Subject: Palletizing robot for jar lines

Hello,

We build packing lines for canneries and jam makers. We need a palletizing robot, with its gripper and controls, that lifts a whole layer of open-topped jar trays off the line and sets it on a pallet, at any heading. We will take 300 a year.

A layer covers an 800 x 1,200 mm European pallet, is 200 mm high and weighs up to 190 kg. The robot must be rated for 300 kg, gripper included. The farthest pallet's centre is 2.8 m from the robot's own centre, and a full stack is 1.8 m high with its pallet. We want four layers a minute over two shifts, each landing within 2 mm of the last.

The jars must stay upright all the way, also when the power fails, and a loss of air or power must never drop a layer.

Floor space is short. Everything that stands still, controls included, must fit in a 1.4 m square, and the whole must stay under 2.3 t. Our fork trucks, with tines 140 x 60 mm that spread to 1.1 m between centres, must be able to move it. We supply three-phase 400 V, 3 kW on average, and air at 6 bar. The halls run from 5 to 40 °C, with sugar dust and splashes, so the controls need IP54. Our other tools fit ISO 9409-1-125-6-M10.

We build the fence, gate and light curtain. Your stop circuit must take them in on two channels, to ISO 10218-1.

The makers are a machine works with its own foundry. Tooling has to pay for itself within a year at this volume, and skilled welders are scarce. We can pay 60,000 euros for each robot, complete.

Regards,
Head of purchasing, packing lines

## Design

## What a layer asks of the arm

The 300 kg rating less a 190 kg layer leaves 110 kg for the gripper. Reach and stack height together set the linkage. The worst places are the top layer at 2.8 m and the arm lying level with full load.

## Reaching 2.8 m from a 1.4 m square

| Choice | Taken | Rejected, and why |
|---|---|---|
| Machine | Jointed arm on a pedestal | A gantry has to stand outside the pallets, far beyond 1.4 m |
| Elbow drive | At the shoulder, through crank and rear link | At the elbow, its 82 kg reducer and 34 kg motor add 116 × 9.81 × 1.22 = 1,390 N m to the shoulder |
| Keeping level | Two rods and a rocker | A fifth drive must hold 300 × 9.81 × 0.255 = 750 N m, costs a motor and reducer, and relies on a brake |
| Controls | Between the pedestal's legs | A 470 mm cabinet beside the 1,070 mm feet makes 1,540 mm |
| Grip | Two jaws | Suction finds no surface on open trays |

The shoulder stands 1,500 mm high and 390 mm ahead of the waist. The lower arm is 1,220 mm long, the forearm 1,300 mm, and the flange sits 255 mm beyond the wrist pivot. The controller keeps the headings of arm and forearm 14 to 158° apart, so that the crank's parallelogram never folds flat. Reach is then about 3.1 m.

## Upright jars without a levelling motor

The rear rod is as long as the lower arm and runs from a fixed post on the turntable to the rocker on the elbow. The front rod is as long as the forearm and passes the rocker's attitude to the wrist. The flange stays level because of geometry, powered or not.

The pivots run on pairs of tapered roller bearings set without play, since play at five joints in a row adds up at the layer.

## Torque, axis by axis

| Axis | Demand | Rated / peak, N m |
|---|---|---|
| Waist | Load inertia 300 × 3.1² = 2,900 kg m² | 4,850 / 12,100 |
| Shoulder | Load 300 × 9.81 × 1.22 = 3,590 N m; about 7,040 with the links | 7,000 / 17,500 |
| Elbow | Load 300 × 9.81 × 1.30 = 3,830 N m; about 4,470 with the links | 7,000 / 17,500 |
| Flange | Layer inertia 190 / 12 × (0.8² + 1.2²) = 33 kg m², plus the gripper | 980 / 2,450 |

Three equal 5.5 kW motors and two equal 210:1 reducers serve the price. At stall a motor gives 40 × 210 × 0.85 = 7,140 N m, so the reducer's 7,000 governs. Lower arm, crank and turntable run on their reducers' own main bearings, which saves separate slewing rings. At the waist they also take the tilt: 300 × 9.81 × 3.1 = 9.1 kN m from the load alone.

In the lower arm, the shoulder's full peak on the section at the first window (about 400,000 mm³) gives 17,500 N m / 400,000 mm³ = 44 MPa. The window's edge can triple that to 132 MPa, still under the 250 MPa proof stress of EN-GJS-400-15. The grade is to be fixed, and fatigue at that edge worked out, before release.

## Holding open trays by their ends

The jaws open to 1,280 mm and close to 1,160 mm, around the 1,200 mm layer. A lever and two links keep them in step, so the layer stays centred. Each 100 mm cylinder pulls on its rod side: 0.6 × π/4 × (100² − 25²) = 4,400 N. Two pads then need a friction factor of 1,864 / 8,800 = 0.21. That only just carries the layer at rest. A lift may start at 5.2 bar, where each cylinder pulls 3,830 N. With the twofold margin usual for friction grips, splashed trays must give 2 × 1,864 / 7,660 = 0.49 in a test before release, or the layer needs a support that reaches beneath every tray, within the gripper's 110 kg.

The pads press 302 mm below the cylinders' axis. That makes 1,330 N m on each jaw, or 3.5 kN on each of four carriages, whose pairs stand 188 mm apart. The rail and carriage seats are therefore milled after welding. The jaw panels are 12 mm thick. At full grip the seam under the jaw's beam sees 4,400 N × 118 mm / 20,600 mm³ = 25 MPa, and at about a million grips a year it is to be tested for fatigue.

A non-return inlet traps the air, and the double-solenoid valve stays where it is without current. A push button bleeds the air before a jam is cleared. Trapped air leaks away in time, or at once through a burst hose, so before release each cylinder must also get a rod lock, closed by a spring when air, current or the cylinder's own pressure fails, and opened by hand to clear a jam. Shut jaws leave only 10 mm of rod between cylinder and coupler, so the frame has to make room for it. Lock, room and the mass that they add are still to be worked out.

## Metal that moves, metal that stands

Ten kilograms at the elbow cost the shoulder 120 N m, so the outer links are aluminium. With a foundry at hand and few welders, the structure is cast. Sand patterns cost less than permanent moulds; whether they pay for themselves within a year at 300 robots is still to be costed. Gripper, cabinet and fork brackets are welded all the same, and their hours must be set against the welders at hand.

| Pieces | Material | Process and what it asks |
|---|---|---|
| Pedestal | Cast iron | Sand cast; cored legs with 16 mm walls |
| Turntable, shoulder flange, lower arm, crank, rear link | Ductile iron | Sand cast; 1.5° draft, 3 mm stock on seats, windows for the arm's core |
| Forearm, rocker, rods, wrist housing | A356, T6 | Sand cast, bored |
| Shafts and pins | 42CrMo4 | Turned; shafts ground |
| Gears | 16MnCr5 | Hobbed, case-hardened |
| Tool flange, cable tubes, caps of elbow, rocker and wrist | C45 | Turned |
| Gripper frame | Stainless 304 | Laser-cut, welded |
| Jaws | 5052-H32, 6061-T6 | Cut plate and sawn sections, welded |
| Fork brackets | S355 | Plasma-cut plate, sawn hollow section |
| Cabinet, cable guard | DC01 | Laser-cut, bent |

Motors, reducers, bearings, seals, rail guides, cylinders and electrical units are bought.

## Cables through a turning waist

The waist reducer is hollow. Eight cables rise through a 104 mm tube and twist over about 750 mm between two grommets. The wrist's 20 mm harness follows the post, the rear rod under a guard, the rocker and the hollow forearm, with a loop at each pivot. Air and signals pass through the hollow flange drive.

The cabinet has a gasketed door and a heat exchanger, so no hall air enters. Stop buttons, gate and light curtain act through two relays on two contactors in series.

## Building and greasing it

1. Anchor the pedestal, bolt down the waist reducer and lower the turntable onto it.
2. Fit crank and elbow drive at the left cheek. Hoist in the lower arm, and push its reducer through the right cheek, which the shoulder flange then closes.
3. Slide chilled shafts into the forearm, then add rear link, wrist, front rod, rocker and rear rod.
4. Fit the gripper, built on a bench, and slide in the controller.

Eleven nipples grease the pivots. The elbow and wrist stubs have puller threads. The transformer passes through the 410 x 396 mm door opening.

## Verdicts

| Target | Verdict |
|---|---|
| 300 kg with a 190 kg layer | Missed once the rod locks are in. Without them the gripper is estimated at 106 to 109 kg, and 190 + 109 = 299 kg leaves 1 kg; the frame must lose what the locks and the room for them add beyond that. Jaw panels of 15 mm instead of 12 would add 2 × 0.25 m² × 3 mm × 2.68 g/cm³ = 4.0 kg, and miss by up to 3 kg even without locks. To be weighed and trimmed before release |
| 2.8 m, 1.8 m stack | Met: there the jaws' lower edge rises to 1.83 m, and the top layer goes down at 1.6 m |
| 800 x 1,200 mm layer, any heading | Met: 860 mm wide jaws, ±270° at the flange |
| Four layers a minute | To be tested. At full speed the shoulder's motor sustains only 5,500 / 1.57 × 0.85 = 2,980 N m, and the level arm asks 7,040. The cycle's mean torque and heating must first be worked out, and call for a larger motor or a balancer if too high. The life of reducers and bearings over two shifts isn't shown yet either |
| Within 2 mm | To be tested |
| Upright without power | The rods keep the flange level; full jars in a hard stop are to be tested |
| Layer held without air or power | Missed: trapped air alone doesn't hold it for good, and the rod locks are still to be worked in. With them, to be tested for leakage, for friction at the pads and between trays, and for the grip left once the air is gone |
| 1.4 m square | Met by robot and cabinet: 1,220 mm over the fork brackets. The operator's box and pendant, not designed here, plug in from outside the cell; whether they may stand outside the square is still to be asked of the buyer |
| Under 2.3 t | Met at an estimated 2,050 kg |
| Fork truck | The tines fit: openings 164 x 74 mm, 1,020 mm apart. Balance on the forks to be tested, and the strength of brackets and screws to be worked out |
| 400 V, 3 kW average; 6 bar | Voltage and air met; average power to be tested |
| 5 to 40 °C, IP54 | To be tested |
| ISO 9409-1-125-6-M10 | Met: six M10 threads on a 125 mm circle, an 80 mm recess and a 10 mm dowel hole |
| Two-channel stop, ISO 10218-1 | Two channels laid out; conformity to be tested |
| 60,000 euros | Not costed; parts and shop hours must be added up before release. Shared motors and reducers, rods for levelling, no balancer and sand castings serve it |

The weak spots come from our own choices:
- Without a balancer, the level, loaded arm asks 40 N m more than the shoulder's rating. A long halt there needs the brake, which holds 70 × 210 = 14,700 N m. To get back within the rating, the links must lose 40 / (9.81 × 1.22) = 3.3 kg at the elbow.
- The waist reducer's maker must confirm the tilting moment.
- Drawn right in, the wide gripper could strike the base: its corners swing 0.88 m about the flange's axis, and the feet reach 0.74 m from the waist's. The controller therefore has a forbidden zone, which keeps the two axes at least 1.63 m apart.

The model still has the untrimmed frame and links, and does not yet have the rod locks, the room for them or the support beneath the trays that the friction test may call for.

design.py (build123d, millimetres) builds the pieces and their assembly, and ends with product, the parts list, where each made piece names the folder of its shop programs. Part 1 of 5:

FILE: design.py
"""Four-axis palletizing robot for 300 kg, on its pedestal, with a two-jaw layer gripper."""

import functools
import math
from typing import NamedTuple

from build123d import *


# ---------------------------------------------------------------- Linkage
# The arm lies in the XZ plane and +Y is its left side. Angles rise from +X toward +Z.
SHOULDER_HEIGHT, SHOULDER_OFFSET = 1500, 390
ARM, FOREARM, CRANK = 1220, 1300, 570
TAIL_ANGLE = 177  # of the tail pin, from the forearm's line
REAR_LEG, REAR_LEG_ANGLE = 555, 149  # post and rocker
FRONT_LEG, FRONT_LEG_ANGLE = 600, 27  # rocker and wrist lever
WRIST_OUT, WRIST_DOWN = 255, 160
ARM_ANGLE, FOREARM_ANGLE, PEDESTAL_TURN, GRIPPER_TURN = 75.5, -58, -28, 38
ARM_RANGE, FOREARM_RANGE, OVERTRAVEL = (-10, 134), (-126, 10), 1.5

# ---------------------------------------------------------------- Shop sizes
STOCK, DRAFT, LEAD_IN = 3, 1.5, 1
SLIP, WIDE_SLIP = 0.04, 0.15  # off a spigot's diameter; the wider for caps, and for spigots over 250
PRESS, CUP_PRESS = 0.07, 0.06  # of a stub axle and of a bearing cup: they stay tight in aluminium that is 40 K warmer
SHIM = 0.5  # peeled to set a pair of bearings
PITCH = {3: 0.5, 4: 0.7, 5: 0.8, 6: 1, 8: 1.25, 10: 1.5, 12: 1.75, 16: 2, 20: 2.5}
TAP_DRILL = {3: 2.5, 4: 3.3, 5: 4.2, 6: 5, 8: 6.8, 10: 8.5, 12: 10.2, 16: 14, 20: 17.5}
CLEAR = {3: 3.4, 4: 4.5, 5: 5.5, 6: 6.6, 8: 9, 10: 11, 12: 13.5, 16: 17.5, 20: 22}
HEAD = {3: 5.5, 4: 7, 5: 8.5, 6: 10, 8: 13, 10: 16, 12: 18, 16: 24, 20: 30}  # ISO 4762
KEY = {3: 2.5, 4: 3, 5: 4, 6: 5, 8: 6, 10: 8, 12: 10, 16: 14, 20: 17}
WASHERS = {10: (10.5, 20, 2), 16: (17, 30, 3)}  # ISO 7089
LOCK_WASHERS = {4: 0.5, 5: 0.6, 6: 0.7, 8: 0.8, 10: 1}  # thickness of a ribbed conical washer, pressed flat
SUNK_HEAD = 2.24  # ISO 10642, times the thread's diameter


# ---------------------------------------------------------------- Places
def polar(radius, angle):
    return radius * math.cos(math.radians(angle)), radius * math.sin(math.radians(angle))


def circle_of(count, d, start=0):
    """Evenly spaced spots on a bolt circle."""
    return [polar(d / 2, start + 360 * k / count) for k in range(count)]


def corners_of(width, height, x=0, y=0):
    return [(x + a * width / 2, y + b * height / 2) for a, b in ((1, 1), (-1, 1), (-1, -1), (1, -1))]


def on_y(y, way, at=(0, 0)):
    """The face at y that looks along way x Y, with its origin at (x, z)."""
    return Plane((at[0], y, at[1]), x_dir=(1, 0, 0), z_dir=(0, way, 0))


def on_z(z, way=1, at=(0, 0)):
    return Plane((*at, z), x_dir=(1, 0, 0), z_dir=(0, 0, way))


def on_x(x, way, at=(0, 0)):
    return Plane((x, *at), x_dir=(0, way, 0), z_dir=(way, 0, 0))


def link_at(at, angle=0):
    """The place of a link whose pivot is at (x, z) and whose X rises by angle."""
    return Pos(at[0], 0, at[1]) * Rot(0, -angle, 0)


def onward(at, length, angle):
    step = polar(length, angle)
    return at[0] + step[0], at[1] + step[1]


CENTRE = [(0, 0)]
CRANK_ANGLE = FOREARM_ANGLE + TAIL_ANGLE
SHOULDER = (SHOULDER_OFFSET, SHOULDER_HEIGHT)
ELBOW = onward(SHOULDER, ARM, ARM_ANGLE)
WRIST = onward(ELBOW, FOREARM, FOREARM_ANGLE)
CRANK_PIN, TAIL_PIN = onward(SHOULDER, CRANK, CRANK_ANGLE), onward(ELBOW, CRANK, CRANK_ANGLE)
POST_PIN, REAR_PIN = onward(SHOULDER, REAR_LEG, REAR_LEG_ANGLE), onward(ELBOW, REAR_LEG, REAR_LEG_ANGLE)
FRONT_PIN, LEVER_PIN = onward(ELBOW, FRONT_LEG, FRONT_LEG_ANGLE), onward(WRIST, FRONT_LEG, FRONT_LEG_ANGLE)


# ---------------------------------------------------------------- Shapes
def rod(at, d, low, high, spot=(0, 0)):
    """A cylinder along the normal of the plane at."""
    return Solid.make_cylinder(d / 2, high - low, Plane(at.from_local_coords((*spot, low)), at.x_dir, at.z_dir))


def block(x0, x1, y0, y1, z0, z1):
    return Solid.make_box(x1 - x0, y1 - y0, z1 - z0, Plane((x0, y0, z0)))


def turned(profile, at=Plane.XY):
    """The solid of a half section, given as (diameter, height) corners."""
    half = Face(Wire.make_polygon([(d / 2, 0, z) for d, z in profile]))
    return Solid.revolve(half, 360, Axis.Z).transform_shape(at.reverse_transform)


def belt(wheels, at=Plane.XZ):
    """The face inside a belt laid anticlockwise round wheels (u, v, radius); a negative radius is a hollow corner."""
    runs = []
    for (u0, v0, r0), (u1, v1, r1) in zip(wheels, wheels[1:] + wheels[:1]):
        out = math.atan2(v1 - v0, u1 - u0) - math.acos((r0 - r1) / math.hypot(u1 - u0, v1 - v0))
        runs.append([at.from_local_coords((u + r * math.cos(out), v + r * math.sin(out))) for u, v, r in ((u0, v0, r0), (u1, v1, r1))])
    edges = []
    for (start, end), (following, _) in zip(runs, runs[1:] + runs[:1]):
        edges.append(Edge.make_line(start, end))
        if (following - end).length > 1e-6:
            edges.append(Edge.make_tangent_arc(end, end - start, following))
    return Face(Wire(edges))


def oval(length, width, at, spot=(0, 0)):
    u, v, reach = *spot, (length - width) / 2
    return belt([(u - reach, v, width / 2), (u + reach, v, width / 2)], at)


def pane(width, height, radius, u=0, v=0):
    """The wheels of a rectangle with round corners."""
    return [(*spot, radius) for spot in corners_of(width - 2 * radius, height - 2 * radius, u, v)]


def prism(face, way):
    return Solid.extrude(face, Vector(way))


def drawn(wheels, at, height, edge, draft=DRAFT):
    """An outline drawn from the plane at by height (up or down), with draft and a rounded far edge."""
    shrink = abs(height) * math.tan(math.radians(draft))
    far = at.offset(height)
    solid = Solid.make_loft([belt(wheels, at).outer_wire(), belt([(u, v, r - shrink) for u, v, r in wheels], far).outer_wire()], ruled=True)
    rim = [e for e in solid.edges() if abs(far.to_local_coords(e.position_at(0.5)).Z) < 1e-4]
    return solid.fillet(edge, rim) if edge else solid


def slab(wheels, y0, y1, parting=None, edge=8):
    """A cast plate of that side view, from y0 to y1, drafted both ways from its parting."""
    parting = (y0 + y1) / 2 if parting is None else parting
    at = on_y(parting, -1)
    return drawn(wheels, at, parting - y0, edge).fuse(drawn(wheels, at, parting - y1, edge))


def drum(at, d, low, high, parting=None, edge=6):
    """A round cast boss along the normal of at, drafted both ways from its parting."""
    parting = (low + high) / 2 if parting is None else parting
    radius = lambda z: d / 2 - abs(z - parting) * math.tan(math.radians(DRAFT))
    half = Face(Wire.make_polygon([(0, 0, low), *((radius(z), 0, z) for z in sorted({low, parting, high})), (0, 0, high)]))
    rim = [v for v in half.vertices() if v.X > 1 and abs(v.Z - parting) > 1e-6]
    return Solid.revolve(half.fillet_2d(edge, rim) if edge else half, 360, Axis.Z).transform_shape(at.reverse_transform)


def barrel(at, d, y0, y1, parting=None, edge=6):
    return drum(on_y(0, 1, at), d, y0, y1, parting, edge)


def row_at(rows, x, blend=0):
    """The sizes at x on straight runs between the rows, whose kinks are eased over the length blend."""
    if blend:
        samples = [row_at(rows, x + blend * (k / 10 - 0.5)) for k in range(11)]
        return [sum(column) / 11 for column in zip(*samples)]
    a, b = next(((a, b) for a, b in zip(rows, rows[1:]) if x <= b[0]), rows[-2:])
    return [p + (q - p) * (x - a[0]) / (b[0] - a[0]) for p, q in zip(a, b)]


def beam(rows, parting, corner, wall=0, span=None, blend=90, step=40):
    """A flowing box beam along X through rows (x, z0, z1, y0, y1), drafted from y = parting. With wall: the room inside."""
    first, last = span or (rows[0][0], rows[-1][0])
    count, lean, sections = round((last - first) / step), math.tan(math.radians(DRAFT)), []
    for k in range(count + 1):
        x = first + (last - first) * k / count
        here, before, after = (row_at(rows, x + d, blend) for d in (0, -5, 5))
        z0, z1, y0, y1 = (here[i] + (1 if i % 2 else -1) * wall * math.hypot(1, (after[i] - before[i]) / 10) for i in range(1, 5))
        right, left = corner + lean * (parting - y0), corner + lean * (y1 - parting)
        wheels = [(y0 + corner, z0 + right, corner), (parting, z0, 0), (y1 - corner, z0 + left, corner),
                  (y1 - corner, z1 - left, corner), (parting, z1, 0), (y0 + corner, z1 - right, corner)]
        sections.append(belt(wheels, on_x(x, 1)).outer_wire())
    return Solid.make_loft(sections)


def groove(rows, span, rim, face, depth, step=40):
    """The side pocket of an I-beam: it follows the rows at the distance rim, and sinks from y = face by depth."""
    count, way, sections = round((span[1] - span[0]) / step), math.copysign(1, depth), []
    for k in range(count + 1):
        x = span[0] + (span[1] - span[0]) * k / count
        _, z0, z1, _, _ = row_at(rows, x, 90)
        slope, r = abs(depth) * 0.1, min(6, abs(depth) / 3)
        low, high, floor, mouth = z0 + rim, z1 - rim, face + depth - way * r, face - way * 2
        wheels = [(mouth, low, 0), (floor, low + slope + r, r), (floor, high - slope - r, r), (mouth, high, 0)]
        ramp = way * 4 * ((k == 0) - (k == count))
        at = Plane((x, face, 0), x_dir=(ramp / 100, 1, 0), z_dir=(1, -ramp / 100, 0))
        sections.append(belt([(u - face, v, r) for u, v, r in wheels[::int(way)]], at).outer_wire())
    return Solid.make_loft(sections)


def toothed(module, teeth, backlash=0.12):
    """A spur gear's face: 20 degree involute flanks, roots as the hob leaves them, one tooth on +X."""
    pitch, angle = module * teeth / 2, math.radians(20)
    base, tip, root = pitch * math.cos(angle), pitch + module, pitch - 1.25 * module
    involute = lambda a: math.tan(a) - a
    half = lambda r: (math.pi * module / 2 - backlash) / (2 * pitch) + involute(angle) - involute(math.acos(min(base / r, 1)))
    low = max(base, root + 0.45 * module)
    flank = [(r, half(r)) for r in (low + (tip - low) * k / 4 for k in range(5))]
    foot = (root, half(low) + (0.28 if teeth > 20 else 0.37) * module / root)
    edges = []
    for k in range(teeth):
        spot = lambda r, a: Vector(*polar(r, math.degrees(a) + 360 * k / teeth))
        rising, falling = [spot(r, -a) for r, a in flank], [spot(r, a) for r, a in flank[::-1]]
        heel, toe, following = spot(foot[0], -foot[1]), spot(*foot), spot(foot[0], 2 * math.pi / teeth - foot[1])
        edges += [Edge.make_tangent_arc(heel, Vector(-heel.Y, heel.X) + heel * 0.3, rising[0]), Edge.make_spline(rising),
                  Edge.make_three_point_arc(rising[-1], spot(tip, 0), falling[0]), Edge.make_spline(falling),
                  Edge.make_tangent_arc(toe, Vector(toe.Y, -toe.X) + toe * 0.3, falling[-1]), Edge.make_line(toe, following)]
    return Face(Wire(edges))


# ---------------------------------------------------------------- Machined features; each plane looks out of the metal
class Pad(NamedTuple):
    """A round face, milled flat. spigot: the diameter that stays standing in it. hole: the opening in its middle."""
    name: str
    at: Plane
    d: float
    hole: float = 0
    spigot: float = 0
    spots: list = CENTRE
    height: float = STOCK + 1
    behind: bool = False  # reached through its hole, from the far side

    def tools(self):
        return [rod(self.at, self.d, 0, self.height, s).cut(rod(self.at, self.spigot, -1, 99, s)) if self.spigot else rod(self.at, self.d, 0, self.height, s) for s in self.spots]


class Seat(NamedTuple):
    """A bore with a lead-in. fit: H7. rough: the hole that is there before, cored to leave stock unless given."""
    name: str
    at: Plane
    d: float
    depth: float
    rough: float = None
    fit: bool = True
    lead: float = LEAD_IN

    def tools(self):
        mouth = [(self.d, -self.lead), (self.d + 2 * self.lead, 0)] if self.lead else [(self.d, 0)]
        return [turned([(0, -self.depth), (self.d, -self.depth), *mouth, (0, 0)], self.at)]


class Ledge(NamedTuple):
    """A straight seat for a guide, open at both ends and toward +Y. Its shoulder runs along X through the origin."""
    name: str
    at: Plane
    length: float
    width: float
    height: float

    def tools(self):
        return [block(-self.length / 2 - 1, self.length / 2 + 1, 0, self.width + 1, 0, self.height + 1).moved(self.at.location)]


class Slots(NamedTuple):
    """Through slots along Y, as wide as their cutter."""
    name: str
    at: Plane
    spots: list
    length: float
    width: float
    depth: float

    def tools(self):
        reach = (self.length - self.width) / 2
        return [prism(belt([(u, v - reach, self.width / 2), (u, v + reach, self.width / 2)], self.at.offset(1)), -self.at.z_dir * (self.depth + 2)) for u, v in self.spots]


class DowelSlot(NamedTuple):
    """A blind slot along X, which points away from a spigot. Its flanks clock a dowel; its length takes up the scatter of the dowel's distance"""
    name: str
    at: Plane
    length: float
    width: float
    depth: float

    def tools(self):
        return [prism(oval(self.length, self.width, self.at), -self.at.z_dir * self.depth)]


class Holes(NamedTuple):
    """kind: "clear" for a screw of size d, "tap", "ream" or "drill". head: a counterbore (diameter, depth), or "sunk". run: how deep the tap's drill goes on."""
    name: str
    at: Plane
    spots: list
    d: float
    depth: float
    kind: str = "clear"
    head: tuple = None
    through: bool = False
    run: float = 0

    def tools(self):
        d = CLEAR[self.d] if self.kind == "clear" else self.d
        foot = [(0, -self.depth), (d, -self.depth)]
        if self.kind in ("tap", "ream") and not self.through:
            core, floor = self.pilot()
            foot = [(0, -floor), (core, -floor), (core, -self.depth), (d, -self.depth)]
        if self.head == "sunk":
            mouth = [(d, (d - SUNK_HEAD * self.d) / 2), (SUNK_HEAD * self.d, 0)]
        else:
            mouth = [(d, -self.head[1]), (self.head[0], -self.head[1]), (self.head[0], 0)] if self.head else [(d, 0)]
        tool = turned([*foot, *mouth, (0, 0)])
        return [tool.moved(self.at.location * Pos(*spot)) for spot in self.spots]

    def pilot(self):
        """Diameter and depth of the drilling before a blind hole is tapped or reamed."""
        return (TAP_DRILL[self.d], self.run or self.depth + 2 * PITCH[self.d]) if self.kind == "tap" else (self.d - 0.2, self.depth + 1)

    def seats(self, lift=0):
        """Where the heads of its screws bear."""
        sink = self.head[1] if isinstance(self.head, tuple) else 0
        return [self.at.location * Pos(*spot, lift - sink) for spot in self.spots]

    def threads(self):
        ends = [[list(self.at.from_local_coords((*spot, z))) for z in (0, -self.depth)] for spot in self.spots]
        return [{"male": False, "d": self.d, "pitch": PITCH[self.d], "from": a, "to": b} for a, b in ends]


def cuts(*features):
    return [tool for feature in features for tool in feature.tools()]


def machined(casting, cores, features):
    """A casting, less its cores, less each machined feature in turn."""
    with BuildPart() as piece:
        add(casting)
        for core in cores:
            add(core, mode=Mode.SUBTRACT)
        for feature in features:
            add(feature.tools(), mode=Mode.SUBTRACT)
    return piece.part


def fixture_holes(spots, at=on_y(-400, -1), depth=800):
    # Small through holes by which a casting is screwed to the machine's table
    return Holes("fixture holes", at, spots, 8, depth, "drill")


def grease_way(at, angle, y, d, parting, bore):
    """A nipple's thread in the rim of a cast boss, drilled on into the room beside its bearings"""
    radius = d / 2 - abs(y - parting) * math.tan(math.radians(DRAFT)) + 0.2
    (x, z), (u, v) = onward(at, radius, angle), polar(1, angle)
    return Holes("grease nipple", Plane((x, y, z), (0, 1, 0), (u, 0, v)), CENTRE, 6, 8, "tap", run=math.ceil(radius - bore / 2 + 1))


def bore_core(at, d, y0, y1):
    """The round core for a bore of the finished diameter d; it reaches into its prints."""
    return rod(on_y(0, 1, at), d - 2 * STOCK, y0 - 20, y1 + 20)


# ---------------------------------------------------------------- Standard parts
@functools.cache
def make_screw(d, length):
    """ISO 4762."""
    with BuildPart() as screw:
        add(turned([(0, -length), (d - 1.2, -length), (d, 0.6 - length), (d, 0), (HEAD[d], 0), (HEAD[d], 0.9 * d), (HEAD[d] - 0.2 * d, d), (0, d)]))
        with BuildSketch(Plane.XY.offset(d)):
            RegularPolygon(KEY[d] / 2, 6, major_radius=False)
        extrude(amount=-0.55 * d, mode=Mode.SUBTRACT)
    return screw.part


@functools.cache
def make_washer_screw(d, length):
    """ISO 4762 with a captive lock washer as wide as its head, for grips too short to keep their preload. z = 0 is the washer's face."""
    washer = LOCK_WASHERS[d]
    with BuildPart() as screw:
        add(make_screw(d, length).moved(Pos(0, 0, washer)))
        add(turned([(0, 0), (HEAD[d], 0), (HEAD[d] - washer, washer), (0, washer)]))
    return screw.part


@functools.cache
def make_sunk_screw(d, length):
    """ISO 10642."""
    with BuildPart() as screw:
        add(turned([(0, -length), (d - 1.2, -length), (d, 0.6 - length), (d, (1 - SUNK_HEAD) * d / 2), (SUNK_HEAD * d, 0), (0, 0)]))
        with BuildSketch():
            RegularPolygon(0.32 * d, 6, major_radius=False)
        extrude(amount=-0.44 * d, mode=Mode.SUBTRACT)
    return screw.part


def make_ring(bore, d, height):
    """Washers, shims and plain rings."""
    with BuildPart() as ring:
        with BuildSketch():
            Circle(d / 2)
            Circle(bore / 2, mode=Mode.SUBTRACT)
        extrude(amount=height)
    return ring.part


def make_seal(bore, d, width):
    """DIN 3760 lip seal, whose rubber coat is 0.3 over its seat."""
    with BuildPart() as seal:
        add(turned([(d + 0.3, 0), (d + 0.3, width), (d - 4, width), (d - 4, 2), (bore + 5, 2), (bore + 4, width - 2), (bore, width - 2), (bore, width - 4), (bore + 2, 0)]))
    return seal.part


def lip_down(seal, z):
    """The place of a seal whose open side lies at z and looks to -z. A greased pivot has one with its lip outward, under which air and old grease get out"""
    return on_z(z + seal[2], -1).location


def make_o_ring(bore, cord):
    with BuildPart() as ring:
        Torus((bore + cord) / 2, cord / 2)
    return ring.part


def make_dowel(d, length):
    """ISO 2338."""
    with BuildPart() as dowel:
        add(turned([(0, 0), (0.8 * d, 0), (d, 0.1 * d), (d, length - 0.1 * d), (0.8 * d, length), (0, length)]))
    return dowel.part


def make_diamond_pin(d, length):
    """A locating pin with its shank, to p6, under z = 0. Its head bears on two lands and is relieved along X, which points away from a pilot, so it clocks and leaves the centring to the pilot."""
    half, land, shank, head = length / 2, d / 4, d + 0.02, d - 0.01
    with BuildPart() as pin:
        add(turned([(0, 0), (head, 0), (head, half - 0.15 * d), (0.8 * d, half), (0, half)]))
        with BuildSketch():
            Polygon((-0.4 * d, 0), (-land / 2, -d / 2), (land / 2, -d / 2), (0.4 * d, 0), (land / 2, d / 2), (-land / 2, d / 2), align=None)
        extrude(amount=half, mode=Mode.INTERSECT)
        add(turned([(0, -half), (0.8 * d, -half), (shank, 0.1 * d - half), (shank, 0), (0, 0)]))
    return pin.part


def make_nut(d, flats, height):
    with BuildPart() as nut:
        with BuildSketch():
            RegularPolygon(flats / 2, 6, major_radius=False)
            Circle(d / 2, mode=Mode.SUBTRACT)
        extrude(amount=height)
    return nut.part


def make_nylon_nut():
    """ISO 7040, M12."""
    with BuildPart() as nut:
        add(make_nut(12, 18, 10.8))
        add(turned([(12, 10.8), (16.9, 10.8), (14.4, 14.4), (12, 14.4)]))
    return nut.part


def make_circlip(groove, thickness):
    """A snap ring for shafts, of the narrow SW series."""
    with BuildPart() as clip:
        add(make_ring(groove, groove + 5 * thickness, thickness))
        add(block(0, groove, -3, 3, 0, thickness), mode=Mode.SUBTRACT)
    return clip.part


def make_locknut(thread, d, height):
    """DIN 981 slotted locknut, self-locking."""
    with BuildPart() as nut:
        with BuildSketch():
            Circle(d / 2)
            Circle(thread / 2, mode=Mode.SUBTRACT)
            with PolarLocations(d / 2, 4):
                Rectangle(5, 6, mode=Mode.SUBTRACT)
        extrude(amount=height)
    return nut.part


class Bearing(NamedTuple):
    """ISO 355 tapered roller bearing: the cone's back is at z = 0, the cup's at z = width. The cone is as wide as the whole (B = T)."""
    name: str
    bore: float
    d: float
    width: float
    grams: float

    def race(self):
        return (self.d - 5, 0.25 * self.width), (self.d - 5 - 0.35 * self.width, self.width - 1)


ROD_BEARING, LINK_BEARING = Bearing("32007X", 35, 62, 18, 220), Bearing("32010X", 50, 80, 20, 370)
WRIST_BEARING, ROCKER_BEARING = Bearing("32013X", 65, 100, 23, 630), Bearing("32014X", 70, 110, 25, 840)
ELBOW_BEARING = Bearing("32016X", 80, 125, 29, 1270)


def make_cone(b):
    with BuildPart() as cone:
        add(turned([(b.bore, 0), (b.bore + 0.5 * (b.d - b.bore), 0), *b.race(), (b.bore + 0.3 * (b.d - b.bore), b.width), (b.bore, b.width)]))
    return cone.part


def make_cup(b):
    (wide, front), (narrow, back) = b.race()
    with BuildPart() as cup:
        add(turned([(wide + 0.06, front), (b.d, front), (b.d, b.width), (narrow + 0.06, b.width), (narrow + 0.06, back)]))
    return cup.part


BUFFER_D, BUFFER_HEIGHT, BUFFER_STUD = 54, 20, 16


def make_buffer():
    with BuildPart() as buffer:
        Cylinder(BUFFER_D / 2, BUFFER_HEIGHT, align=(Align.CENTER, Align.CENTER, Align.MIN))
        fillet(buffer.edges().sort_by(Axis.Z)[-1], 4)
        add(rod(Plane.XY, 10, -BUFFER_STUD, 0))
    return buffer.part


DRIVE_NIPPLE, PIVOT_NIPPLE = (10, 8, 14), (6, 6, 7)  # thread, its length, across flats


def make_grease_nipple(d, length, flats):
    """DIN 71412."""
    with BuildPart() as nipple:
        add(turned([(0, -length), (d, -length), (d, 0), (5, 4), (5, 7), (6.5, 9), (4, 12), (0, 12)]))
        with BuildSketch():
            RegularPolygon(flats / 2, 6, major_radius=False)
        extrude(amount=4)
    return nipple.part


def make_grease_plug():
    """After DIN 908, M10: it tightens and seals on its collar. It is taken out while grease is pumped in."""
    with BuildPart() as plug:
        add(turned([(0, -8), (10, -8), (10, 0), (14, 0), (14, 2.5), (13, 3), (0, 3)]))
        with BuildSketch(on_z(3)):
            RegularPolygon(2.5, 6, major_radius=False)
        extrude(amount=-5, mode=Mode.SUBTRACT)
    return plug.part


# ---------------------------------------------------------------- Servo motors: the flange's face is z = 0, the shaft points to -z
class Motor(NamedTuple):
    name: str
    square: float
    corner: float  # diameter over the flange's corners
    flange: float
    body: float
    cap: float
    spigot: float  # 114.3 and 110 registers, as on servo motors of these frames
    bolts: float
    screw: int
    shaft: float
    shaft_length: float
    shoulder: float
    key: float  # DIN 6885
    draw_screw: int
    kg: float

    def spots(self):
        return circle_of(4, self.bolts, 45)

    def end_thread(self):
        return Holes("draw screw", on_z(-self.shaft_length, -1), CENTRE, self.draw_screw, 26, "tap")

    def power_plug(self):
        """Where the cable leaves the plug for power and brake."""
        return Vector(self.square / 2 + 38, 0, self.body - 90)

    def coder_plug(self):
        return Vector(self.square / 2 + 4, 0, self.body + self.cap - 12)


BIG_MOTOR = Motor("AC servo motor 5.5 kW 200 V, 40 N m at stall, 115 N m peak, 4000 rpm, with 70 N m brake 24 V, oil seal, absolute pulse coder and plugs", 174, 228, 20, 258, 47, 114.3, 200, 12, 35, 79, 10, 10, 8, 34)
SMALL_MOTOR = Motor("AC servo motor 2.5 kW 200 V, 12 N m at stall, 46 N m peak, 4000 rpm, with 12 N m brake 24 V, oil seal, absolute pulse coder and plugs", 130, 166, 14, 158, 36, 110, 145, 8, 24, 55, 10, 8, 8, 12)
MOTOR_BEARING_WIDTH, O_RING_CORD, O_RING_GROOVE = 18, 3, 2.3  # the cord is squeezed by 23%


def motor_rooms(m):
    """Heights of the winding's two ends, of the rear bearing, and of the brake."""
    return 28, 0.56 * m.body, 0.56 * m.body + 4, 0.56 * m.body + 8 + MOTOR_BEARING_WIDTH


def make_motor(m):
    front, back, bearing, brake = motor_rooms(m)
    with BuildPart() as stator:
        with BuildSketch():
            Rectangle(m.square, m.square)
            Circle(m.corner / 2, mode=Mode.INTERSECT)
        extrude(amount=m.flange)
        with BuildSketch(Plane.XY.offset(m.flange)) as section:
            Rectangle(m.square, m.square)
            Rectangle(m.bolts - HEAD[m.screw] - 4, m.bolts - HEAD[m.screw] - 4, rotation=45, mode=Mode.INTERSECT)
            fillet(section.vertices(), 8)
        extrude(amount=m.body - m.flange)
        add(rod(Plane.XY, m.spigot - SLIP, -5, 0))
        add(rod(on_x(m.square / 2, 1, (0, m.body - 40)), 38, -2, 40))  # power socket
        add(rod(on_z(0, 1, tuple(m.power_plug())[:2]), 36, m.power_plug().Z, m.body - 20))  # its keyed elbow plug
        seat, air_gap, room = 2 * m.shaft + 10, 0.55 * m.square, m.square - 24
        add(turned([(0, -5), (m.shaft + 7, -5), (m.shaft + 7, 4), (seat, 4), (seat, front - 6), (air_gap, front - 6), (air_gap, bearing), (seat, bearing),
                    (seat, brake), (room, brake), (room, m.body), (0, m.body)]), mode=Mode.SUBTRACT)
        add(make_ring(m.spigot + 6, m.spigot + 14, O_RING_GROOVE), mode=Mode.SUBTRACT)
        add(cuts(Holes("flange screws", on_z(m.flange), m.spots(), m.screw, m.flange)), mode=Mode.SUBTRACT)
    return stator.part


def make_rotor(m):
    front, back, bearing, brake = motor_rooms(m)
    journal, magnets = m.shaft + 6, 0.55 * m.square - 2
    with BuildPart() as rotor:
        add(turned([(0, -m.shaft_length), (m.shaft, -m.shaft_length), (m.shaft, -m.shoulder), (journal, -m.shoulder), (journal, front), (magnets, front), (magnets, back),
                    (journal, back), (journal, m.body - 12), (12, m.body - 12), (12, m.body + 12), (0, m.body + 12)]))
        add(block(0, m.shaft / 2 + 3, -m.key / 2, m.key / 2, 4 - m.shaft_length, -m.shoulder - 4))
        add(cuts(m.end_thread()), mode=Mode.SUBTRACT)
    return rotor.part


def make_motor_bearing(m):
    return make_ring(m.shaft + 6.04, 2 * m.shaft + 10, MOTOR_BEARING_WIDTH)


def make_brake(m):
    """Magnet body, sprung armature, friction disc and back plate."""
    brake, room, bore = motor_rooms(m)[3], m.square - 24, m.shaft + 7
    top = m.body - 14
    with BuildPart() as unit:
        add(turned([(bore, brake), (room, brake), (room, top - 14), (room - 24, top - 14), (room - 24, top - 6), (room - 4, top - 6), (room - 4, top), (bore, top)]))
    return unit.part


def make_coder(m):
    with BuildPart() as coder:
        add(turned([(m.shaft + 10, m.body - 14), (76, m.body - 14), (76, m.body + 16), (0, m.body + 16), (0, m.body + 13), (12.1, m.body + 13), (12.1, m.body - 10), (m.shaft + 10, m.body - 10)]))
    return coder.part


def make_motor_cap(m):
    with BuildPart() as cap:
        with BuildSketch(Plane.XY.offset(m.body)) as section:
            RegularPolygon(m.square / 2 - 4, 8, major_radius=False, rotation=22.5)
            fillet(section.vertices(), 25)
        extrude(amount=m.cap - 16, taper=4)
        fillet(cap.edges().group_by(Axis.Z)[-1], 5)
        with BuildSketch(Plane.XY.offset(m.body + m.cap - 16)):
            RectangleRounded(0.6 * m.square, 0.52 * m.square, 22)
        extrude(amount=16, taper=8)
        fillet(cap.edges().group_by(Axis.Z)[-1], 4)
        add(rod(on_x(0, 1, (0, m.coder_plug().Z)), 20, 30, m.coder_plug().X))  # keyed coder plug
        add(rod(Plane.XY, m.square - 30, m.body, m.body + m.cap - 19), mode=Mode.SUBTRACT)
    return cap.part


# ---------------------------------------------------------------- Two-stage cycloidal reducers: the carrier's outer face is z = 0
class Reducer(NamedTuple):
    name: str
    carrier: float
    body: float
    flange: tuple  # diameter, from, to
    length: float
    stack: tuple  # heights of the carrier's flange, a main bearing, a disc, the hold plate and a planet
    bore: float
    crank_circle: float
    crank: float
    planet: float
    pins: int
    carrier_holes: Holes
    case_holes: Holes
    kg: float

    def levels(self):
        """Where the first bearing, the discs, the hold plate and the planets begin."""
        plate, bearing, disc, hold, _ = self.stack
        return plate, plate + bearing + 2, plate + bearing + 2 * disc + 5, plate + bearing + 2 * disc + hold + 9

    def crank_grams(self):
        return 0.00785 * math.pi / 4 * (self.crank**2 * (self.levels()[3] - self.stack[0]) + self.planet**2 * self.stack[4])

    def hub(self):
        return self.carrier - 3 * self.stack[1]


SUN_MODULE, SUN_TEETH, PLANET_TEETH = 2, 18, 63
MOTOR_BOSS, MOTOR_BOSS_HEIGHT = 230, 31
ARM_REDUCER = Reducer("cycloidal reducer RV-700N class, 210:1, 7000 N m", 296, 320, (385, 67, 97), 147, (36, 16, 18, 27, 16), 60, SUN_MODULE * (SUN_TEETH + PLANET_TEETH), 44, 130, 60,
                      Holes("carrier screws", on_z(0, -1), circle_of(20, 270), 16, 30, "tap"), Holes("case screws", on_z(67, -1), circle_of(24, 352, 7.5), 12, 30), 82)
WAIST_BOLTS = [polar(230, a) for a in (-30, -15, 0, 15, 30, 45, 135, 150, 165, 180, 195, 210)]
WAIST_REDUCER = Reducer("hollow cycloidal reducer RV-500C class, 37.3:1, 4900 N m", 400, 440, (490, 125, 145), 165, (43, 16, 18, 32, 18), 126, 256, 50, 110, 56,
                        Holes("carrier screws", on_z(0, -1), circle_of(18, 340, 10), 16, 32, "tap"), Holes("case screws", on_z(145), WAIST_BOLTS, 16, 20, "tap", through=True), 125)
WRIST_BOLTS = [polar(111, 121.5 + 27 * k) for k in range(12)]  # none lies under the pinion's room
WRIST_REDUCER = Reducer("hollow cycloidal reducer RV-100C class, 36.75:1, 980 N m", 170, 205, (240, 10, 62), 80, (22, 8, 8, 14, 9), 62, 120, 18, 46, 52,
                        Holes("carrier screws", on_z(0, -1), circle_of(6, 134, 15), 10, 18, "tap"), Holes("case screws", on_z(10, -1), WRIST_BOLTS, 8, 52), 17)
WAIST_RATIO, WRIST_RATIO = 37.3, 36.75
CARRIER_MOTOR_HOLES = Holes("motor screws", on_z(-MOTOR_BOSS_HEIGHT, -1), BIG_MOTOR.spots(), 12, 26, "tap")
# The inlet runs through a post of the carrier to the planets' room, and the outlet lies under the discs
ARM_GREASE = Holes("grease inlet and outlet", on_z(-MOTOR_BOSS_HEIGHT, -1), [polar(97, 180), polar(104, 20)], 10, 10, "tap")
ARM_DOWEL, WAIST_DOWEL, DOWEL = [(176, 0)], [polar(230, 22.5)], (10, 24)
DOWEL_SLOT = (DOWEL[0] + 3, DOWEL[0] + SLIP, DOWEL[1] / 2 + 1)  # length, width, depth: in the casting, for the dowel that is pressed into a reducer's case
WAIST_SPIGOT, WAIST_PILOT, WAIST_PILOT_HEIGHT, TOOL_PILOT, TOOL_PILOT_DEPTH = 400, 200, 6, 90, 11
WRIST_O_RING = (200, WRIST_REDUCER.flange[2] + 9)  # bore and height: it seals on the spigot, inside the ring of screws
INPUT_SEAL = (55, 72, 8)
# Grease goes in at the gears and out under the discs, so that it passes through the whole of a hollow reducer
WAIST_DRAIN = Holes("grease outlet", on_z(-WAIST_PILOT_HEIGHT, -1), [polar(84, 30)], 10, 10, "tap", run=WAIST_PILOT_HEIGHT + WAIST_REDUCER.levels()[1])
SPOT_FACE_D, SPOT_FACE_DEPTH, PLUG_RING = 15, 1, (10.2, 14, 1)  # on the wrist's round flange the plug squeezes a DIN 7603 ring against a bare spot face after DIN 3852-1
WRIST_DRAIN_FACE = Pad("spot face", on_y(SPOT_FACE_DEPTH - WRIST_REDUCER.flange[0] / 2, -1, (0, 35)).moved(Rot(0, 0, 180 / WRIST_REDUCER.pins)), SPOT_FACE_D)
WRIST_DRAIN = Holes("grease outlet", WRIST_DRAIN_FACE.at, CENTRE, 10, 10, "tap", run=40)
FLANGE_DOWEL, TOOL_DOWEL_SIZE = Holes("dowel", on_z(0, -1), [polar(67, 217.5)], 10, 10, "ream"), (10, 20)  # it clocks the tool flange on its carrier


class Sleeve(NamedTuple):
    """A hollow reducer's input, which carries the centre gear."""
    tube: float
    journal: float
    flange: float
    top: float
    pilot: float
    holes: list
    screw: int

    def threads(self):
        return Holes("gear screws", on_z(self.top), self.holes, self.screw, 2 * self.screw, "tap", through=True)


WAIST_SLEEVE = Sleeve(120, 144, 180, 209, 136, circle_of(8, 160), 8)
WRIST_SLEEVE = Sleeve(58, 72, 100, 95, 68, circle_of(6, 86), 6)


def make_case(r):
    d, low, high = r.flange
    plate, discs, hold, planets = r.levels()
    spigot = (WAIST_SPIGOT if r is WAIST_REDUCER else r.body) - (SLIP if r is WRIST_REDUCER else WIDE_SLIP)
    race, mouth, pin = r.carrier - r.stack[1], r.crank_circle + r.planet + 3, r.stack[2] / 2
    with BuildPart() as case:
        add(turned([(r.carrier + 1, 4), (r.body, 4), (r.body, low), (d, low), (d, high), (spigot, high), (spigot, r.length - 1), (spigot - 2, r.length), (mouth, r.length),
                    (mouth, planets - 2), (r.carrier, planets - 2), (r.carrier, hold), (race, hold), (race, discs - 2), (r.carrier, discs - 2), (r.carrier, plate), (r.carrier + 1, plate)]))
        add(cuts(r.case_holes, *([WRIST_DRAIN_FACE, WRIST_DRAIN] if r is WRIST_REDUCER else [])), mode=Mode.SUBTRACT)
        add([rod(Plane.XY, pin, discs, hold - 2, s) for s in circle_of(r.pins, race)])  # ring pins
        if r is WRIST_REDUCER:
            add(make_ring(r.body - 2 * O_RING_GROOVE, r.body + 1, 4).moved(Pos(0, 0, WRIST_O_RING[1] - 2)), mode=Mode.SUBTRACT)
        else:
            add(make_ring(spigot + 3, spigot + 11, O_RING_GROOVE).moved(Pos(0, 0, high - O_RING_GROOVE)), mode=Mode.SUBTRACT)
            add(rod(on_z(high), DOWEL[0], -DOWEL[1] / 2 - 1, 0, (WAIST_DOWEL if r is WAIST_REDUCER else ARM_DOWEL)[0]), mode=Mode.SUBTRACT)
    return case.part


def make_carrier(r, sleeve=None):
    plate, discs, hold, planets = r.levels()
    with BuildPart() as carrier:
        add(turned([(r.bore, 0), (r.carrier, 0), (r.carrier, plate - 0.5), (r.hub() + 10, plate - 0.5), (r.hub() + 10, plate), (r.hub(), plate), (r.hub(), discs - 2), (r.bore, discs - 2)]))
        add([rod(Plane.XY, r.crank, discs - 2, hold, s) for s in circle_of(3, r.crank_circle, 60)])  # posts
        add(turned([(r.bore, hold), (r.hub(), hold), (r.hub(), hold + r.stack[1]), (r.hub() + 10, hold + r.stack[1]), (r.hub() + 10, planets - 4), (r.bore, planets - 4)]))
        add([make_ring(r.bore, r.bore + 16, 2).moved(Pos(0, 0, z)) for z in (discs - 2, hold - 2)])  # thrust faces of the discs
        add([rod(Plane.XY, r.crank, plate, planets, s) for s in circle_of(3, r.crank_circle)], mode=Mode.SUBTRACT)
        if sleeve:
            add(turned([(sleeve.tube, 0), (r.bore + 2, 0), (r.bore + 2, plate), (sleeve.tube, plate)]))  # seat of the cable tube
            add([rod(Plane.XY, sleeve.journal, hold + 4, planets), rod(Plane.XY, sleeve.journal + 7, hold + 4, hold + 8.2)], mode=Mode.SUBTRACT)
            if r is WAIST_REDUCER:
                add(turned([(sleeve.tube, -WAIST_PILOT_HEIGHT), (WAIST_PILOT - 2, -WAIST_PILOT_HEIGHT), (WAIST_PILOT - SLIP, 1 - WAIST_PILOT_HEIGHT), (WAIST_PILOT - SLIP, 0), (sleeve.tube, 0)]))
                add(cuts(WAIST_DRAIN), mode=Mode.SUBTRACT)
            else:
                add([rod(Plane.XY, TOOL_PILOT, 0, TOOL_PILOT_DEPTH), *cuts(FLANGE_DOWEL)], mode=Mode.SUBTRACT)
        else:
            face = -MOTOR_BOSS_HEIGHT
            add(turned([(r.bore, 0), (MOTOR_BOSS - SLIP, 0), (MOTOR_BOSS - SLIP, face + 1), (MOTOR_BOSS - 2, face), (BIG_MOTOR.spigot, face), (BIG_MOTOR.spigot, face + 6),
                        (INPUT_SEAL[1], face + 6), (INPUT_SEAL[1], face + 22), (r.bore, face + 22)]))
            add(cuts(CARRIER_MOTOR_HOLES, ARM_GREASE), mode=Mode.SUBTRACT)
            add([rod(ARM_GREASE.at, 5, face - end, 0, s) for s, end in zip(ARM_GREASE.spots, (planets, discs - 2))], mode=Mode.SUBTRACT)
        add(cuts(r.carrier_holes), mode=Mode.SUBTRACT)
    return carrier.part


def make_main_bearing(r):
    """One of the pair of angular-contact bearings that carry the link."""
    return make_ring(r.hub(), r.carrier - 0.06, r.stack[1])


def make_disc(r):
    with BuildPart() as disc:
        with BuildSketch():
            Circle((r.carrier - r.stack[1] - r.stack[2] / 2 - 1) / 2)
            Circle(r.bore / 2, mode=Mode.SUBTRACT)
            with PolarLocations(r.crank_circle / 2, 3):
                Circle(r.crank / 2, mode=Mode.SUBTRACT)
            with PolarLocations(r.crank_circle / 2, 3, 60):
                Circle(r.crank / 2 + 2, mode=Mode.SUBTRACT)
        extrude(amount=r.stack[2])
    return disc.part


def make_crankshaft(r):
    """A crankshaft with its planet."""
    plate, _, _, planets = r.levels()
    wheel = toothed(SUN_MODULE, PLANET_TEETH) if r is ARM_REDUCER else Face(Wire.make_circle(r.planet / 2))
    with BuildPart() as crank:
        add(rod(Plane.XY, r.crank - 0.06, plate + 0.1, planets))
        add(prism(wheel.moved(Pos(0, 0, planets)), (0, 0, r.stack[4])))
    return crank.part


def make_sleeve(r, s):
    hold, neck = r.levels()[2] + 4.1, s.top - 2 * s.screw
    with BuildPart() as sleeve:
        add(turned([(s.tube + 4, hold), (s.journal + 6, hold), (s.journal + 6, hold + 4), (s.journal - 0.06, hold + 4), (s.journal - 0.06, neck), (s.flange, neck), (s.flange, s.top), (s.pilot - SLIP, s.top), (s.pilot - SLIP, s.top + 6), (s.tube + 4, s.top + 6)]))
        add(cuts(s.threads()), mode=Mode.SUBTRACT)
    return sleeve.part


# ---------------------------------------------------------------- Gears and cable tubes
class Stage(NamedTuple):
    """A motor's pinion and the centre gear that it drives."""
    module: float
    pinion: int
    gear: int
    width: float
    hub: float
    angle: float  # where the motor stands

    def distance(self):
        return self.module * (self.pinion + self.gear) / 2


WAIST_STAGE, WRIST_STAGE = Stage(2.5, 28, 108, 24, 55, -115), Stage(2, 36, 99, 18, 44, -90)
DRAW_WASHER, SEALING_WASHER = (9, 42, 4), (8.2, 14, 1)


def keyway(m, low, high):
    return block(0, m.shaft / 2 + 3.3, -m.key / 2 - 0.01, m.key / 2 + 0.01, low, high)


def pinion_blank(m, s):
    """Half section, in its motor's coordinates."""
    top, foot, tip = -m.shoulder, -m.shaft_length - 0.5, s.module * (s.pinion + 2)
    teeth, bore = foot + s.width + 4, m.shaft + 0.02
    return [(bore, foot), (tip, foot), (tip, teeth), (s.hub, teeth), (s.hub, top - 1), (s.hub - 2, top), (bore + 1, top), (bore, top - 0.5)]


def make_pinion(m, s):
    blank = pinion_blank(m, s)
    foot, teeth = blank[1][1], blank[2][1]
    with BuildPart() as pinion:
        add(prism(toothed(s.module, s.pinion).moved(Pos(0, 0, foot)), (0, 0, teeth - foot)))
        add(turned([(0, teeth), *blank[3:6], (0, blank[5][1])]))
        add(turned([(0, foot), blank[0], *blank[:-3:-1], (0, blank[-2][1])]), mode=Mode.SUBTRACT)
        add(keyway(m, foot, 0), mode=Mode.SUBTRACT)
    return pinion.part


def gear_blank(s, sleeve):
    tip = s.module * (s.gear + 2)
    return [(sleeve.pilot + 2, 0), (tip, 0), (tip, s.width), (sleeve.pilot, s.width), (sleeve.pilot, 1)]


def gear_holes(s, sleeve):
    return Holes("gear screws", on_z(s.width), sleeve.holes, sleeve.screw, s.width)


def make_centre_gear(s, sleeve):
    with BuildPart() as gear:
        add(prism(toothed(s.module, s.gear), (0, 0, s.width)))
        add(cuts(Seat("pilot", on_z(0, -1), sleeve.pilot, s.width), gear_holes(s, sleeve)), mode=Mode.SUBTRACT)
    return gear.part


# The input gear of an arm reducer, in its motor's coordinates
SUN_TOP, SUN_HUB_END, SUN_SHANK, SUN_HOLE = -BIG_MOTOR.shoulder, -95, 30, 9.5
SUN_TEETH_TOP = 2 - MOTOR_BOSS_HEIGHT - ARM_REDUCER.levels()[3]
SUN_END = SUN_TEETH_TOP - ARM_REDUCER.stack[4] - 4
SUN_FLOOR, SUN_KEYWAY_END = -BIG_MOTOR.shaft_length - 4, -BIG_MOTOR.shaft_length + 3
SUN_RELIEF = 44  # at the bore's floor: the keyway's tool and its chips run out into it
SUN_OUTSIDE = [(SUN_MODULE * (SUN_TEETH + 2), SUN_END), (SUN_MODULE * (SUN_TEETH + 2), SUN_TEETH_TOP), (SUN_SHANK, SUN_TEETH_TOP), (SUN_SHANK, SUN_HUB_END - 10),
               (SUN_MODULE * (SUN_TEETH + 2), SUN_HUB_END - 10), (INPUT_SEAL[0], SUN_HUB_END), (INPUT_SEAL[0], SUN_TOP - 1), (INPUT_SEAL[0] - 2, SUN_TOP)]
SUN_INSIDE = [(BIG_MOTOR.shaft + 1, SUN_TOP), (BIG_MOTOR.shaft + 0.02, SUN_TOP - 0.5), (BIG_MOTOR.shaft + 0.02, SUN_FLOOR), (SUN_HOLE, SUN_FLOOR), (SUN_HOLE, SUN_END)]


def make_input_gear():
    with BuildPart() as gear:
        add(prism(toothed(SUN_MODULE, SUN_TEETH).moved(Pos(0, 0, SUN_END)), (0, 0, SUN_TEETH_TOP - SUN_END)))
        add(turned([(0, SUN_TEETH_TOP), *SUN_OUTSIDE[2:], (0, SUN_TOP)]))
        add(turned([(0, SUN_TOP), *SUN_INSIDE, (0, SUN_END)]), mode=Mode.SUBTRACT)
        add(rod(Plane.XY, SUN_RELIEF, SUN_FLOOR, SUN_KEYWAY_END), mode=Mode.SUBTRACT)
        add(keyway(BIG_MOTOR, SUN_KEYWAY_END, 0), mode=Mode.SUBTRACT)
    return gear.part


class Tube(NamedTuple):
    """A cable tube, in its reducer's coordinates: held in the carrier between a shoulder and a circlip, sealed there by an O-ring, with a lip seal's track at the top."""
    d: float
    bore: float
    foot: float
    seat: tuple  # from, to
    top: float
    clip: tuple  # diameter of its groove, thickness
    o_ring: tuple  # bore, cord

    def section(self):
        d, bore, low, seat = self.d, self.bore, self.foot, self.seat[1]
        return [(bore + 3, low), (d - 2, low), (d - SLIP, low + 1.5), (d - SLIP, seat), (d + 3, seat), (d + 3, seat + 8), (d, seat + 10), (d, self.top - 3), (d - 2, self.top),
                (bore + 3, self.top), (bore, self.top - 1.5), (bore, low + 1.5)]

    def grooves(self):
        """Diameter, from and to: the circlip's, then the O-ring's."""
        middle, cord = sum(self.seat) / 2, self.o_ring[1]
        return (self.clip[0], self.seat[0] - self.clip[1] - 0.15, self.seat[0]), (self.d - 1.55 * cord, middle - 0.7 * cord, middle + 0.7 * cord)


def make_cable_tube(t):
    with BuildPart() as tube:
        add(make_turned(t.section()))
        add([make_ring(d, t.d + 1, high - low).moved(Pos(0, 0, low)) for d, low, high in t.grooves()], mode=Mode.SUBTRACT)
    return tube.part


WAIST_TUBE = Tube(WAIST_SLEEVE.tube, 104, -18, (-WAIST_PILOT_HEIGHT, WAIST_REDUCER.stack[0]), 277, (117.7, 2), (115, 3))
WRIST_TUBE = Tube(WRIST_SLEEVE.tube, 48, 4.5, (TOOL_PILOT_DEPTH, WRIST_REDUCER.stack[0]), 154, (56.4, 1.5), (55, 2))
WAIST_SEAL, WRIST_TUBE_SEAL = (120, 150, 12), (58, 80, 10)


def make_turned(section):
    with BuildPart() as piece:
        with BuildSketch(Plane.XZ):
            Polygon(*[(d / 2, z) for d, z in section], align=None)
        revolve(axis=Axis.Z)
    return piece.part


# ---------------------------------------------------------------- Rod ends: z = 0 is the eye's face toward its lever
EYE_D, EYE_WIDTH, EYE_GAP, LEVER_THICKNESS, LEVER_BORE = 94, 62, 5, 55, 41
ROD_SEAL, ROD_NUT, NUT_ROOM = (45, 62, 8), (25, 38, 7), 56  # the nut's socket spanner is 45 across
ROD_WASHER = (25.1, 46, 6)  # it bridges the lever's bore, and spreads the nut's 30 kN over 700 mm2 of the casting
ROD_CONES = (10, 53)  # backs of the two cones
ROD_SHIMS = (35, 45, ROD_CONES[1] - ROD_CONES[0] - 2 * ROD_BEARING.width)  # between the cones: they set the preload, and let the locknut clamp the pin solid
ROD_WASHER_AT = -EYE_GAP - LEVER_BORE
ROD_NUT_AT, ROD_SOCKET = ROD_WASHER_AT - ROD_WASHER[2], (12, 9)  # a hexagon key in its tip, through the socket spanner, holds the pin while its nut is turned
ROD_PIN = [(0, ROD_NUT_AT - 10), (22.6, ROD_NUT_AT - 10), (25, ROD_NUT_AT - 8.8), (25, ROD_NUT_AT + 1), (22.6, ROD_NUT_AT + 1), (22.6, ROD_NUT_AT + 4.5), (25, ROD_NUT_AT + 4.5), (25, ROD_WASHER_AT + 3),
           (33, ROD_WASHER_AT + 3), (35, ROD_WASHER_AT + 5), (35, ROD_CONES[1]), (46, ROD_CONES[1]), (46, ROD_CONES[1] + 5), (44, ROD_CONES[1] + 6), (0, ROD_CONES[1] + 6)]
ROD_THREAD = {"male": True, "d": 25, "pitch": 1.5, "from": [0, 0, ROD_NUT_AT - 10], "to": [0, 0, ROD_NUT_AT + 1]}
ROD_COLLAR = (48, 1.5)  # of the spacer: it lies between the cone and the seal, which keeps it in the eye while the rod is carried
ROD_SPACER = [(36.1, -EYE_GAP), (44, -EYE_GAP), (45, 1.5 - EYE_GAP), (45, ROD_CONES[0] - ROD_COLLAR[1]), (ROD_COLLAR[0], ROD_CONES[0] - ROD_COLLAR[1]), (ROD_COLLAR[0], ROD_CONES[0] - 0.5),
              (ROD_COLLAR[0] - 1, ROD_CONES[0]), (35.1, ROD_CONES[0]), (35.1, 0.5 - EYE_GAP)]
ROD_CAP = [(0, EYE_WIDTH - 1), (54, EYE_WIDTH - 1), (54, EYE_WIDTH - 9), (61, EYE_WIDTH - 9), (62.02, EYE_WIDTH - 8), (62.02, EYE_WIDTH), (80, EYE_WIDTH), (80, EYE_WIDTH + 2), (78, EYE_WIDTH + 3), (0, EYE_WIDTH + 3)]


def make_socket_pin(section, socket, in_tip=False):
    """A turned pin with a hexagon socket (across flats, depth) in its head or its tip."""
    (flats, depth), end = socket, on_z(section[0][1], -1) if in_tip else on_z(section[-1][1])
    with BuildPart() as pin:
        add(make_turned(section))
        add(rod(end, flats + 0.2, -depth - 2, 0), mode=Mode.SUBTRACT)
        with BuildSketch(end):
            RegularPolygon(flats / 2, 6, major_radius=False)
        extrude(amount=-depth, mode=Mode.SUBTRACT)
    return pin.part


def facing_back(at, depth):
    """The opposite face of a wall of that depth."""
    return Plane(at.offset(-depth).origin, at.x_dir, -at.z_dir)


def bearing_eye(name, at, width, d, b, first, second):
    """An eye for two bearings back to back, whose cups stop at the depths first and second under the face at."""
    back, shoulder = facing_back(at, width), b.d - 8
    return [Pad(name + " face", at, d + 4, shoulder - 2 * STOCK), Seat(name + " shoulder", at, shoulder, second, fit=False, lead=0), Seat(name + " cup seat", at, b.d - CUP_PRESS, first, shoulder),
            Pad(name + " far face", back, d + 4, shoulder - 2 * STOCK), Seat(name + " far cup seat", back, b.d - CUP_PRESS, width - second, shoulder - 2 * STOCK)]


def rod_eye(name, at):
    return bearing_eye(name, at, EYE_WIDTH, EYE_D, ROD_BEARING, ROD_CONES[0] + ROD_BEARING.width, ROD_CONES[1] - ROD_BEARING.width)

def lever_eye(name, at, d):
    """A lever's seat for a rod pin, with the locknut's recess behind it."""
    back = facing_back(at, LEVER_THICKNESS)
    return [Pad(name + " face", at, d + 4, 29), Seat(name + " bore", at, 35, LEVER_BORE), Pad(name + " far face", back, d + 4, 29),
            Seat(name + " nut recess", back, NUT_ROOM, LEVER_THICKNESS - LEVER_BORE, 29, fit=False)]


# ---------------------------------------------------------------- Ends of the rear link: z = 0 is the link's middle plane
LINK_Y, LINK_EYE, LINK_HALF, FORK_GAP, FORK_HALF, FORK_D = 85, 126, 45, 50, 95, 136
LINK_SEAL, LINK_CONE, LINK_PIN_END, LINK_CAP = (60, 80, 8), 34, -60, (112, 8)
LINK_PIN = [(0, LINK_PIN_END), (48, LINK_PIN_END), (50, LINK_PIN_END + 2), (50, LINK_CONE), (58, LINK_CONE), (59.98, LINK_CONE + 2), (59.98, FORK_HALF), (LINK_CAP[0], FORK_HALF),
            (LINK_CAP[0], FORK_HALF + LINK_CAP[1] - 1), (LINK_CAP[0] - 2, FORK_HALF + LINK_CAP[1]), (0, FORK_HALF + LINK_CAP[1])]
LINK_PIN_THREAD = Holes("draw screw", on_z(LINK_PIN_END, -1), CENTRE, 16, 28, "tap")
LINK_PIN_HOLES = Holes("flange screws", on_z(FORK_HALF + LINK_CAP[1]), circle_of(4, 88, 45), 8, LINK_CAP[1], head="sunk")
LINK_SCREW_AT = -78
LINK_SLEEVE = [(36, -FORK_HALF), (58, -FORK_HALF), (59.98, 1 - FORK_HALF), (59.98, -LINK_CONE - 2), (58, -LINK_CONE), (51, -LINK_CONE), (50.04, -LINK_CONE - 0.5), (50.04, LINK_PIN_END - 3),
               (CLEAR[16], LINK_PIN_END - 3), (CLEAR[16], LINK_SCREW_AT), (36, LINK_SCREW_AT)]
LINK_SPACER_HALF = LINK_CONE - LINK_BEARING.width  # the spacer is as long as the shoulder between the cups, and is faced to suit its pair
LINK_SPACER = [(51.1, -LINK_SPACER_HALF), (60, -LINK_SPACER_HALF), (60, LINK_SPACER_HALF), (51.1, LINK_SPACER_HALF), (50.1, LINK_SPACER_HALF - 0.5), (50.1, 0.5 - LINK_SPACER_HALF)]


def make_link_pin():
    with BuildPart() as pin:
        add(make_turned(LINK_PIN))
        add(cuts(LINK_PIN_THREAD, LINK_PIN_HOLES), mode=Mode.SUBTRACT)
    return pin.part


def fork(name, at):
    """The two cheeks round an end of the rear link."""
    left, right, cheek = on_y(LINK_Y + FORK_HALF, 1, at), on_y(LINK_Y - FORK_HALF, -1, at), FORK_HALF - FORK_GAP + 1
    return [Pad(name + " left face", left, FORK_D + 4, 54), Seat(name + " left bore", left, 60, cheek), Holes(name + " flange screws", left, LINK_PIN_HOLES.spots, 8, 20, "tap"),
            Pad(name + " right face", right, FORK_D + 4, 54), Seat(name + " right bore", right, 60, cheek)]


# ---------------------------------------------------------------- Elbow and wrist pivots: z = 0 is the arm's middle plane
class Pivot(NamedTuple):
    bearing: Bearing
    boss: float  # half the forearm's width
    collar: float
    cone: float  # height of the cone's back
    lug: float  # outer face of the lug
    cap: float
    cap_thickness: float
    cap_screw: int
    tie: int

    def puller(self):
        """Four threads in a stub's end, by which it is drawn out with its cone and seal"""
        return Holes("puller", on_z(self.end()), circle_of(4, self.bearing.bore - self.tie - 2, 45), self.tie // 2, self.tie, "tap")

    def end(self):
        return self.cone + self.bearing.width

    def seal(self):
        return self.collar, self.bearing.d, 12

    def seal_at(self):
        return self.boss + 15

    def shim(self):
        return self.bearing.d - 14, self.bearing.d - 1, SHIM

    def cap_holes(self):
        return Holes("cap screws", on_z(self.lug + self.cap_thickness), circle_of(4, (self.cap + self.bearing.d) / 2, 45), self.cap_screw, self.cap_thickness, head="sunk")


ELBOW_PIVOT = Pivot(ELBOW_BEARING, 85, 100, 135, 182, 162, 8, 6, 20)
WRIST_PIVOT = Pivot(WRIST_BEARING, 60, 80, 115, 158, 145, 7, 6, 16)
STUB_FROM, LUG_GAP = 10, 5
ELBOW_GREASE_Y, WRIST_GREASE_Y = 124, 100  # between seal and bearing
ROCKER_HUB, ROCKER_CONES, ROCKER_SEAL, ROCKER_NUT, RING_SEAL = (195, 287), (212, 270), (80, 110, 10), (70, 92, 12), (80, 100, 10)


def stub_root(p):
    d = p.bearing.bore
    return [(d - 2, STUB_FROM), (d + PRESS, STUB_FROM + 3), (d + PRESS, p.boss), (p.collar, p.boss), (p.collar, p.cone - 3), (p.collar - 3, p.cone), (d, p.cone)]


def stub_section(p):
    d, core = p.bearing.bore, CLEAR[p.tie]
    return [(core, STUB_FROM), *stub_root(p), (d, p.end() - 1), (d - 2, p.end()), (core, p.end())]


def make_stub(p):
    with BuildPart() as stub:
        add(make_turned(stub_section(p)))
        add(cuts(p.puller()), mode=Mode.SUBTRACT)
    return stub.part


ROCKER_SHAFT_END = ROCKER_CONES[1] + ROCKER_NUT[2] + 2
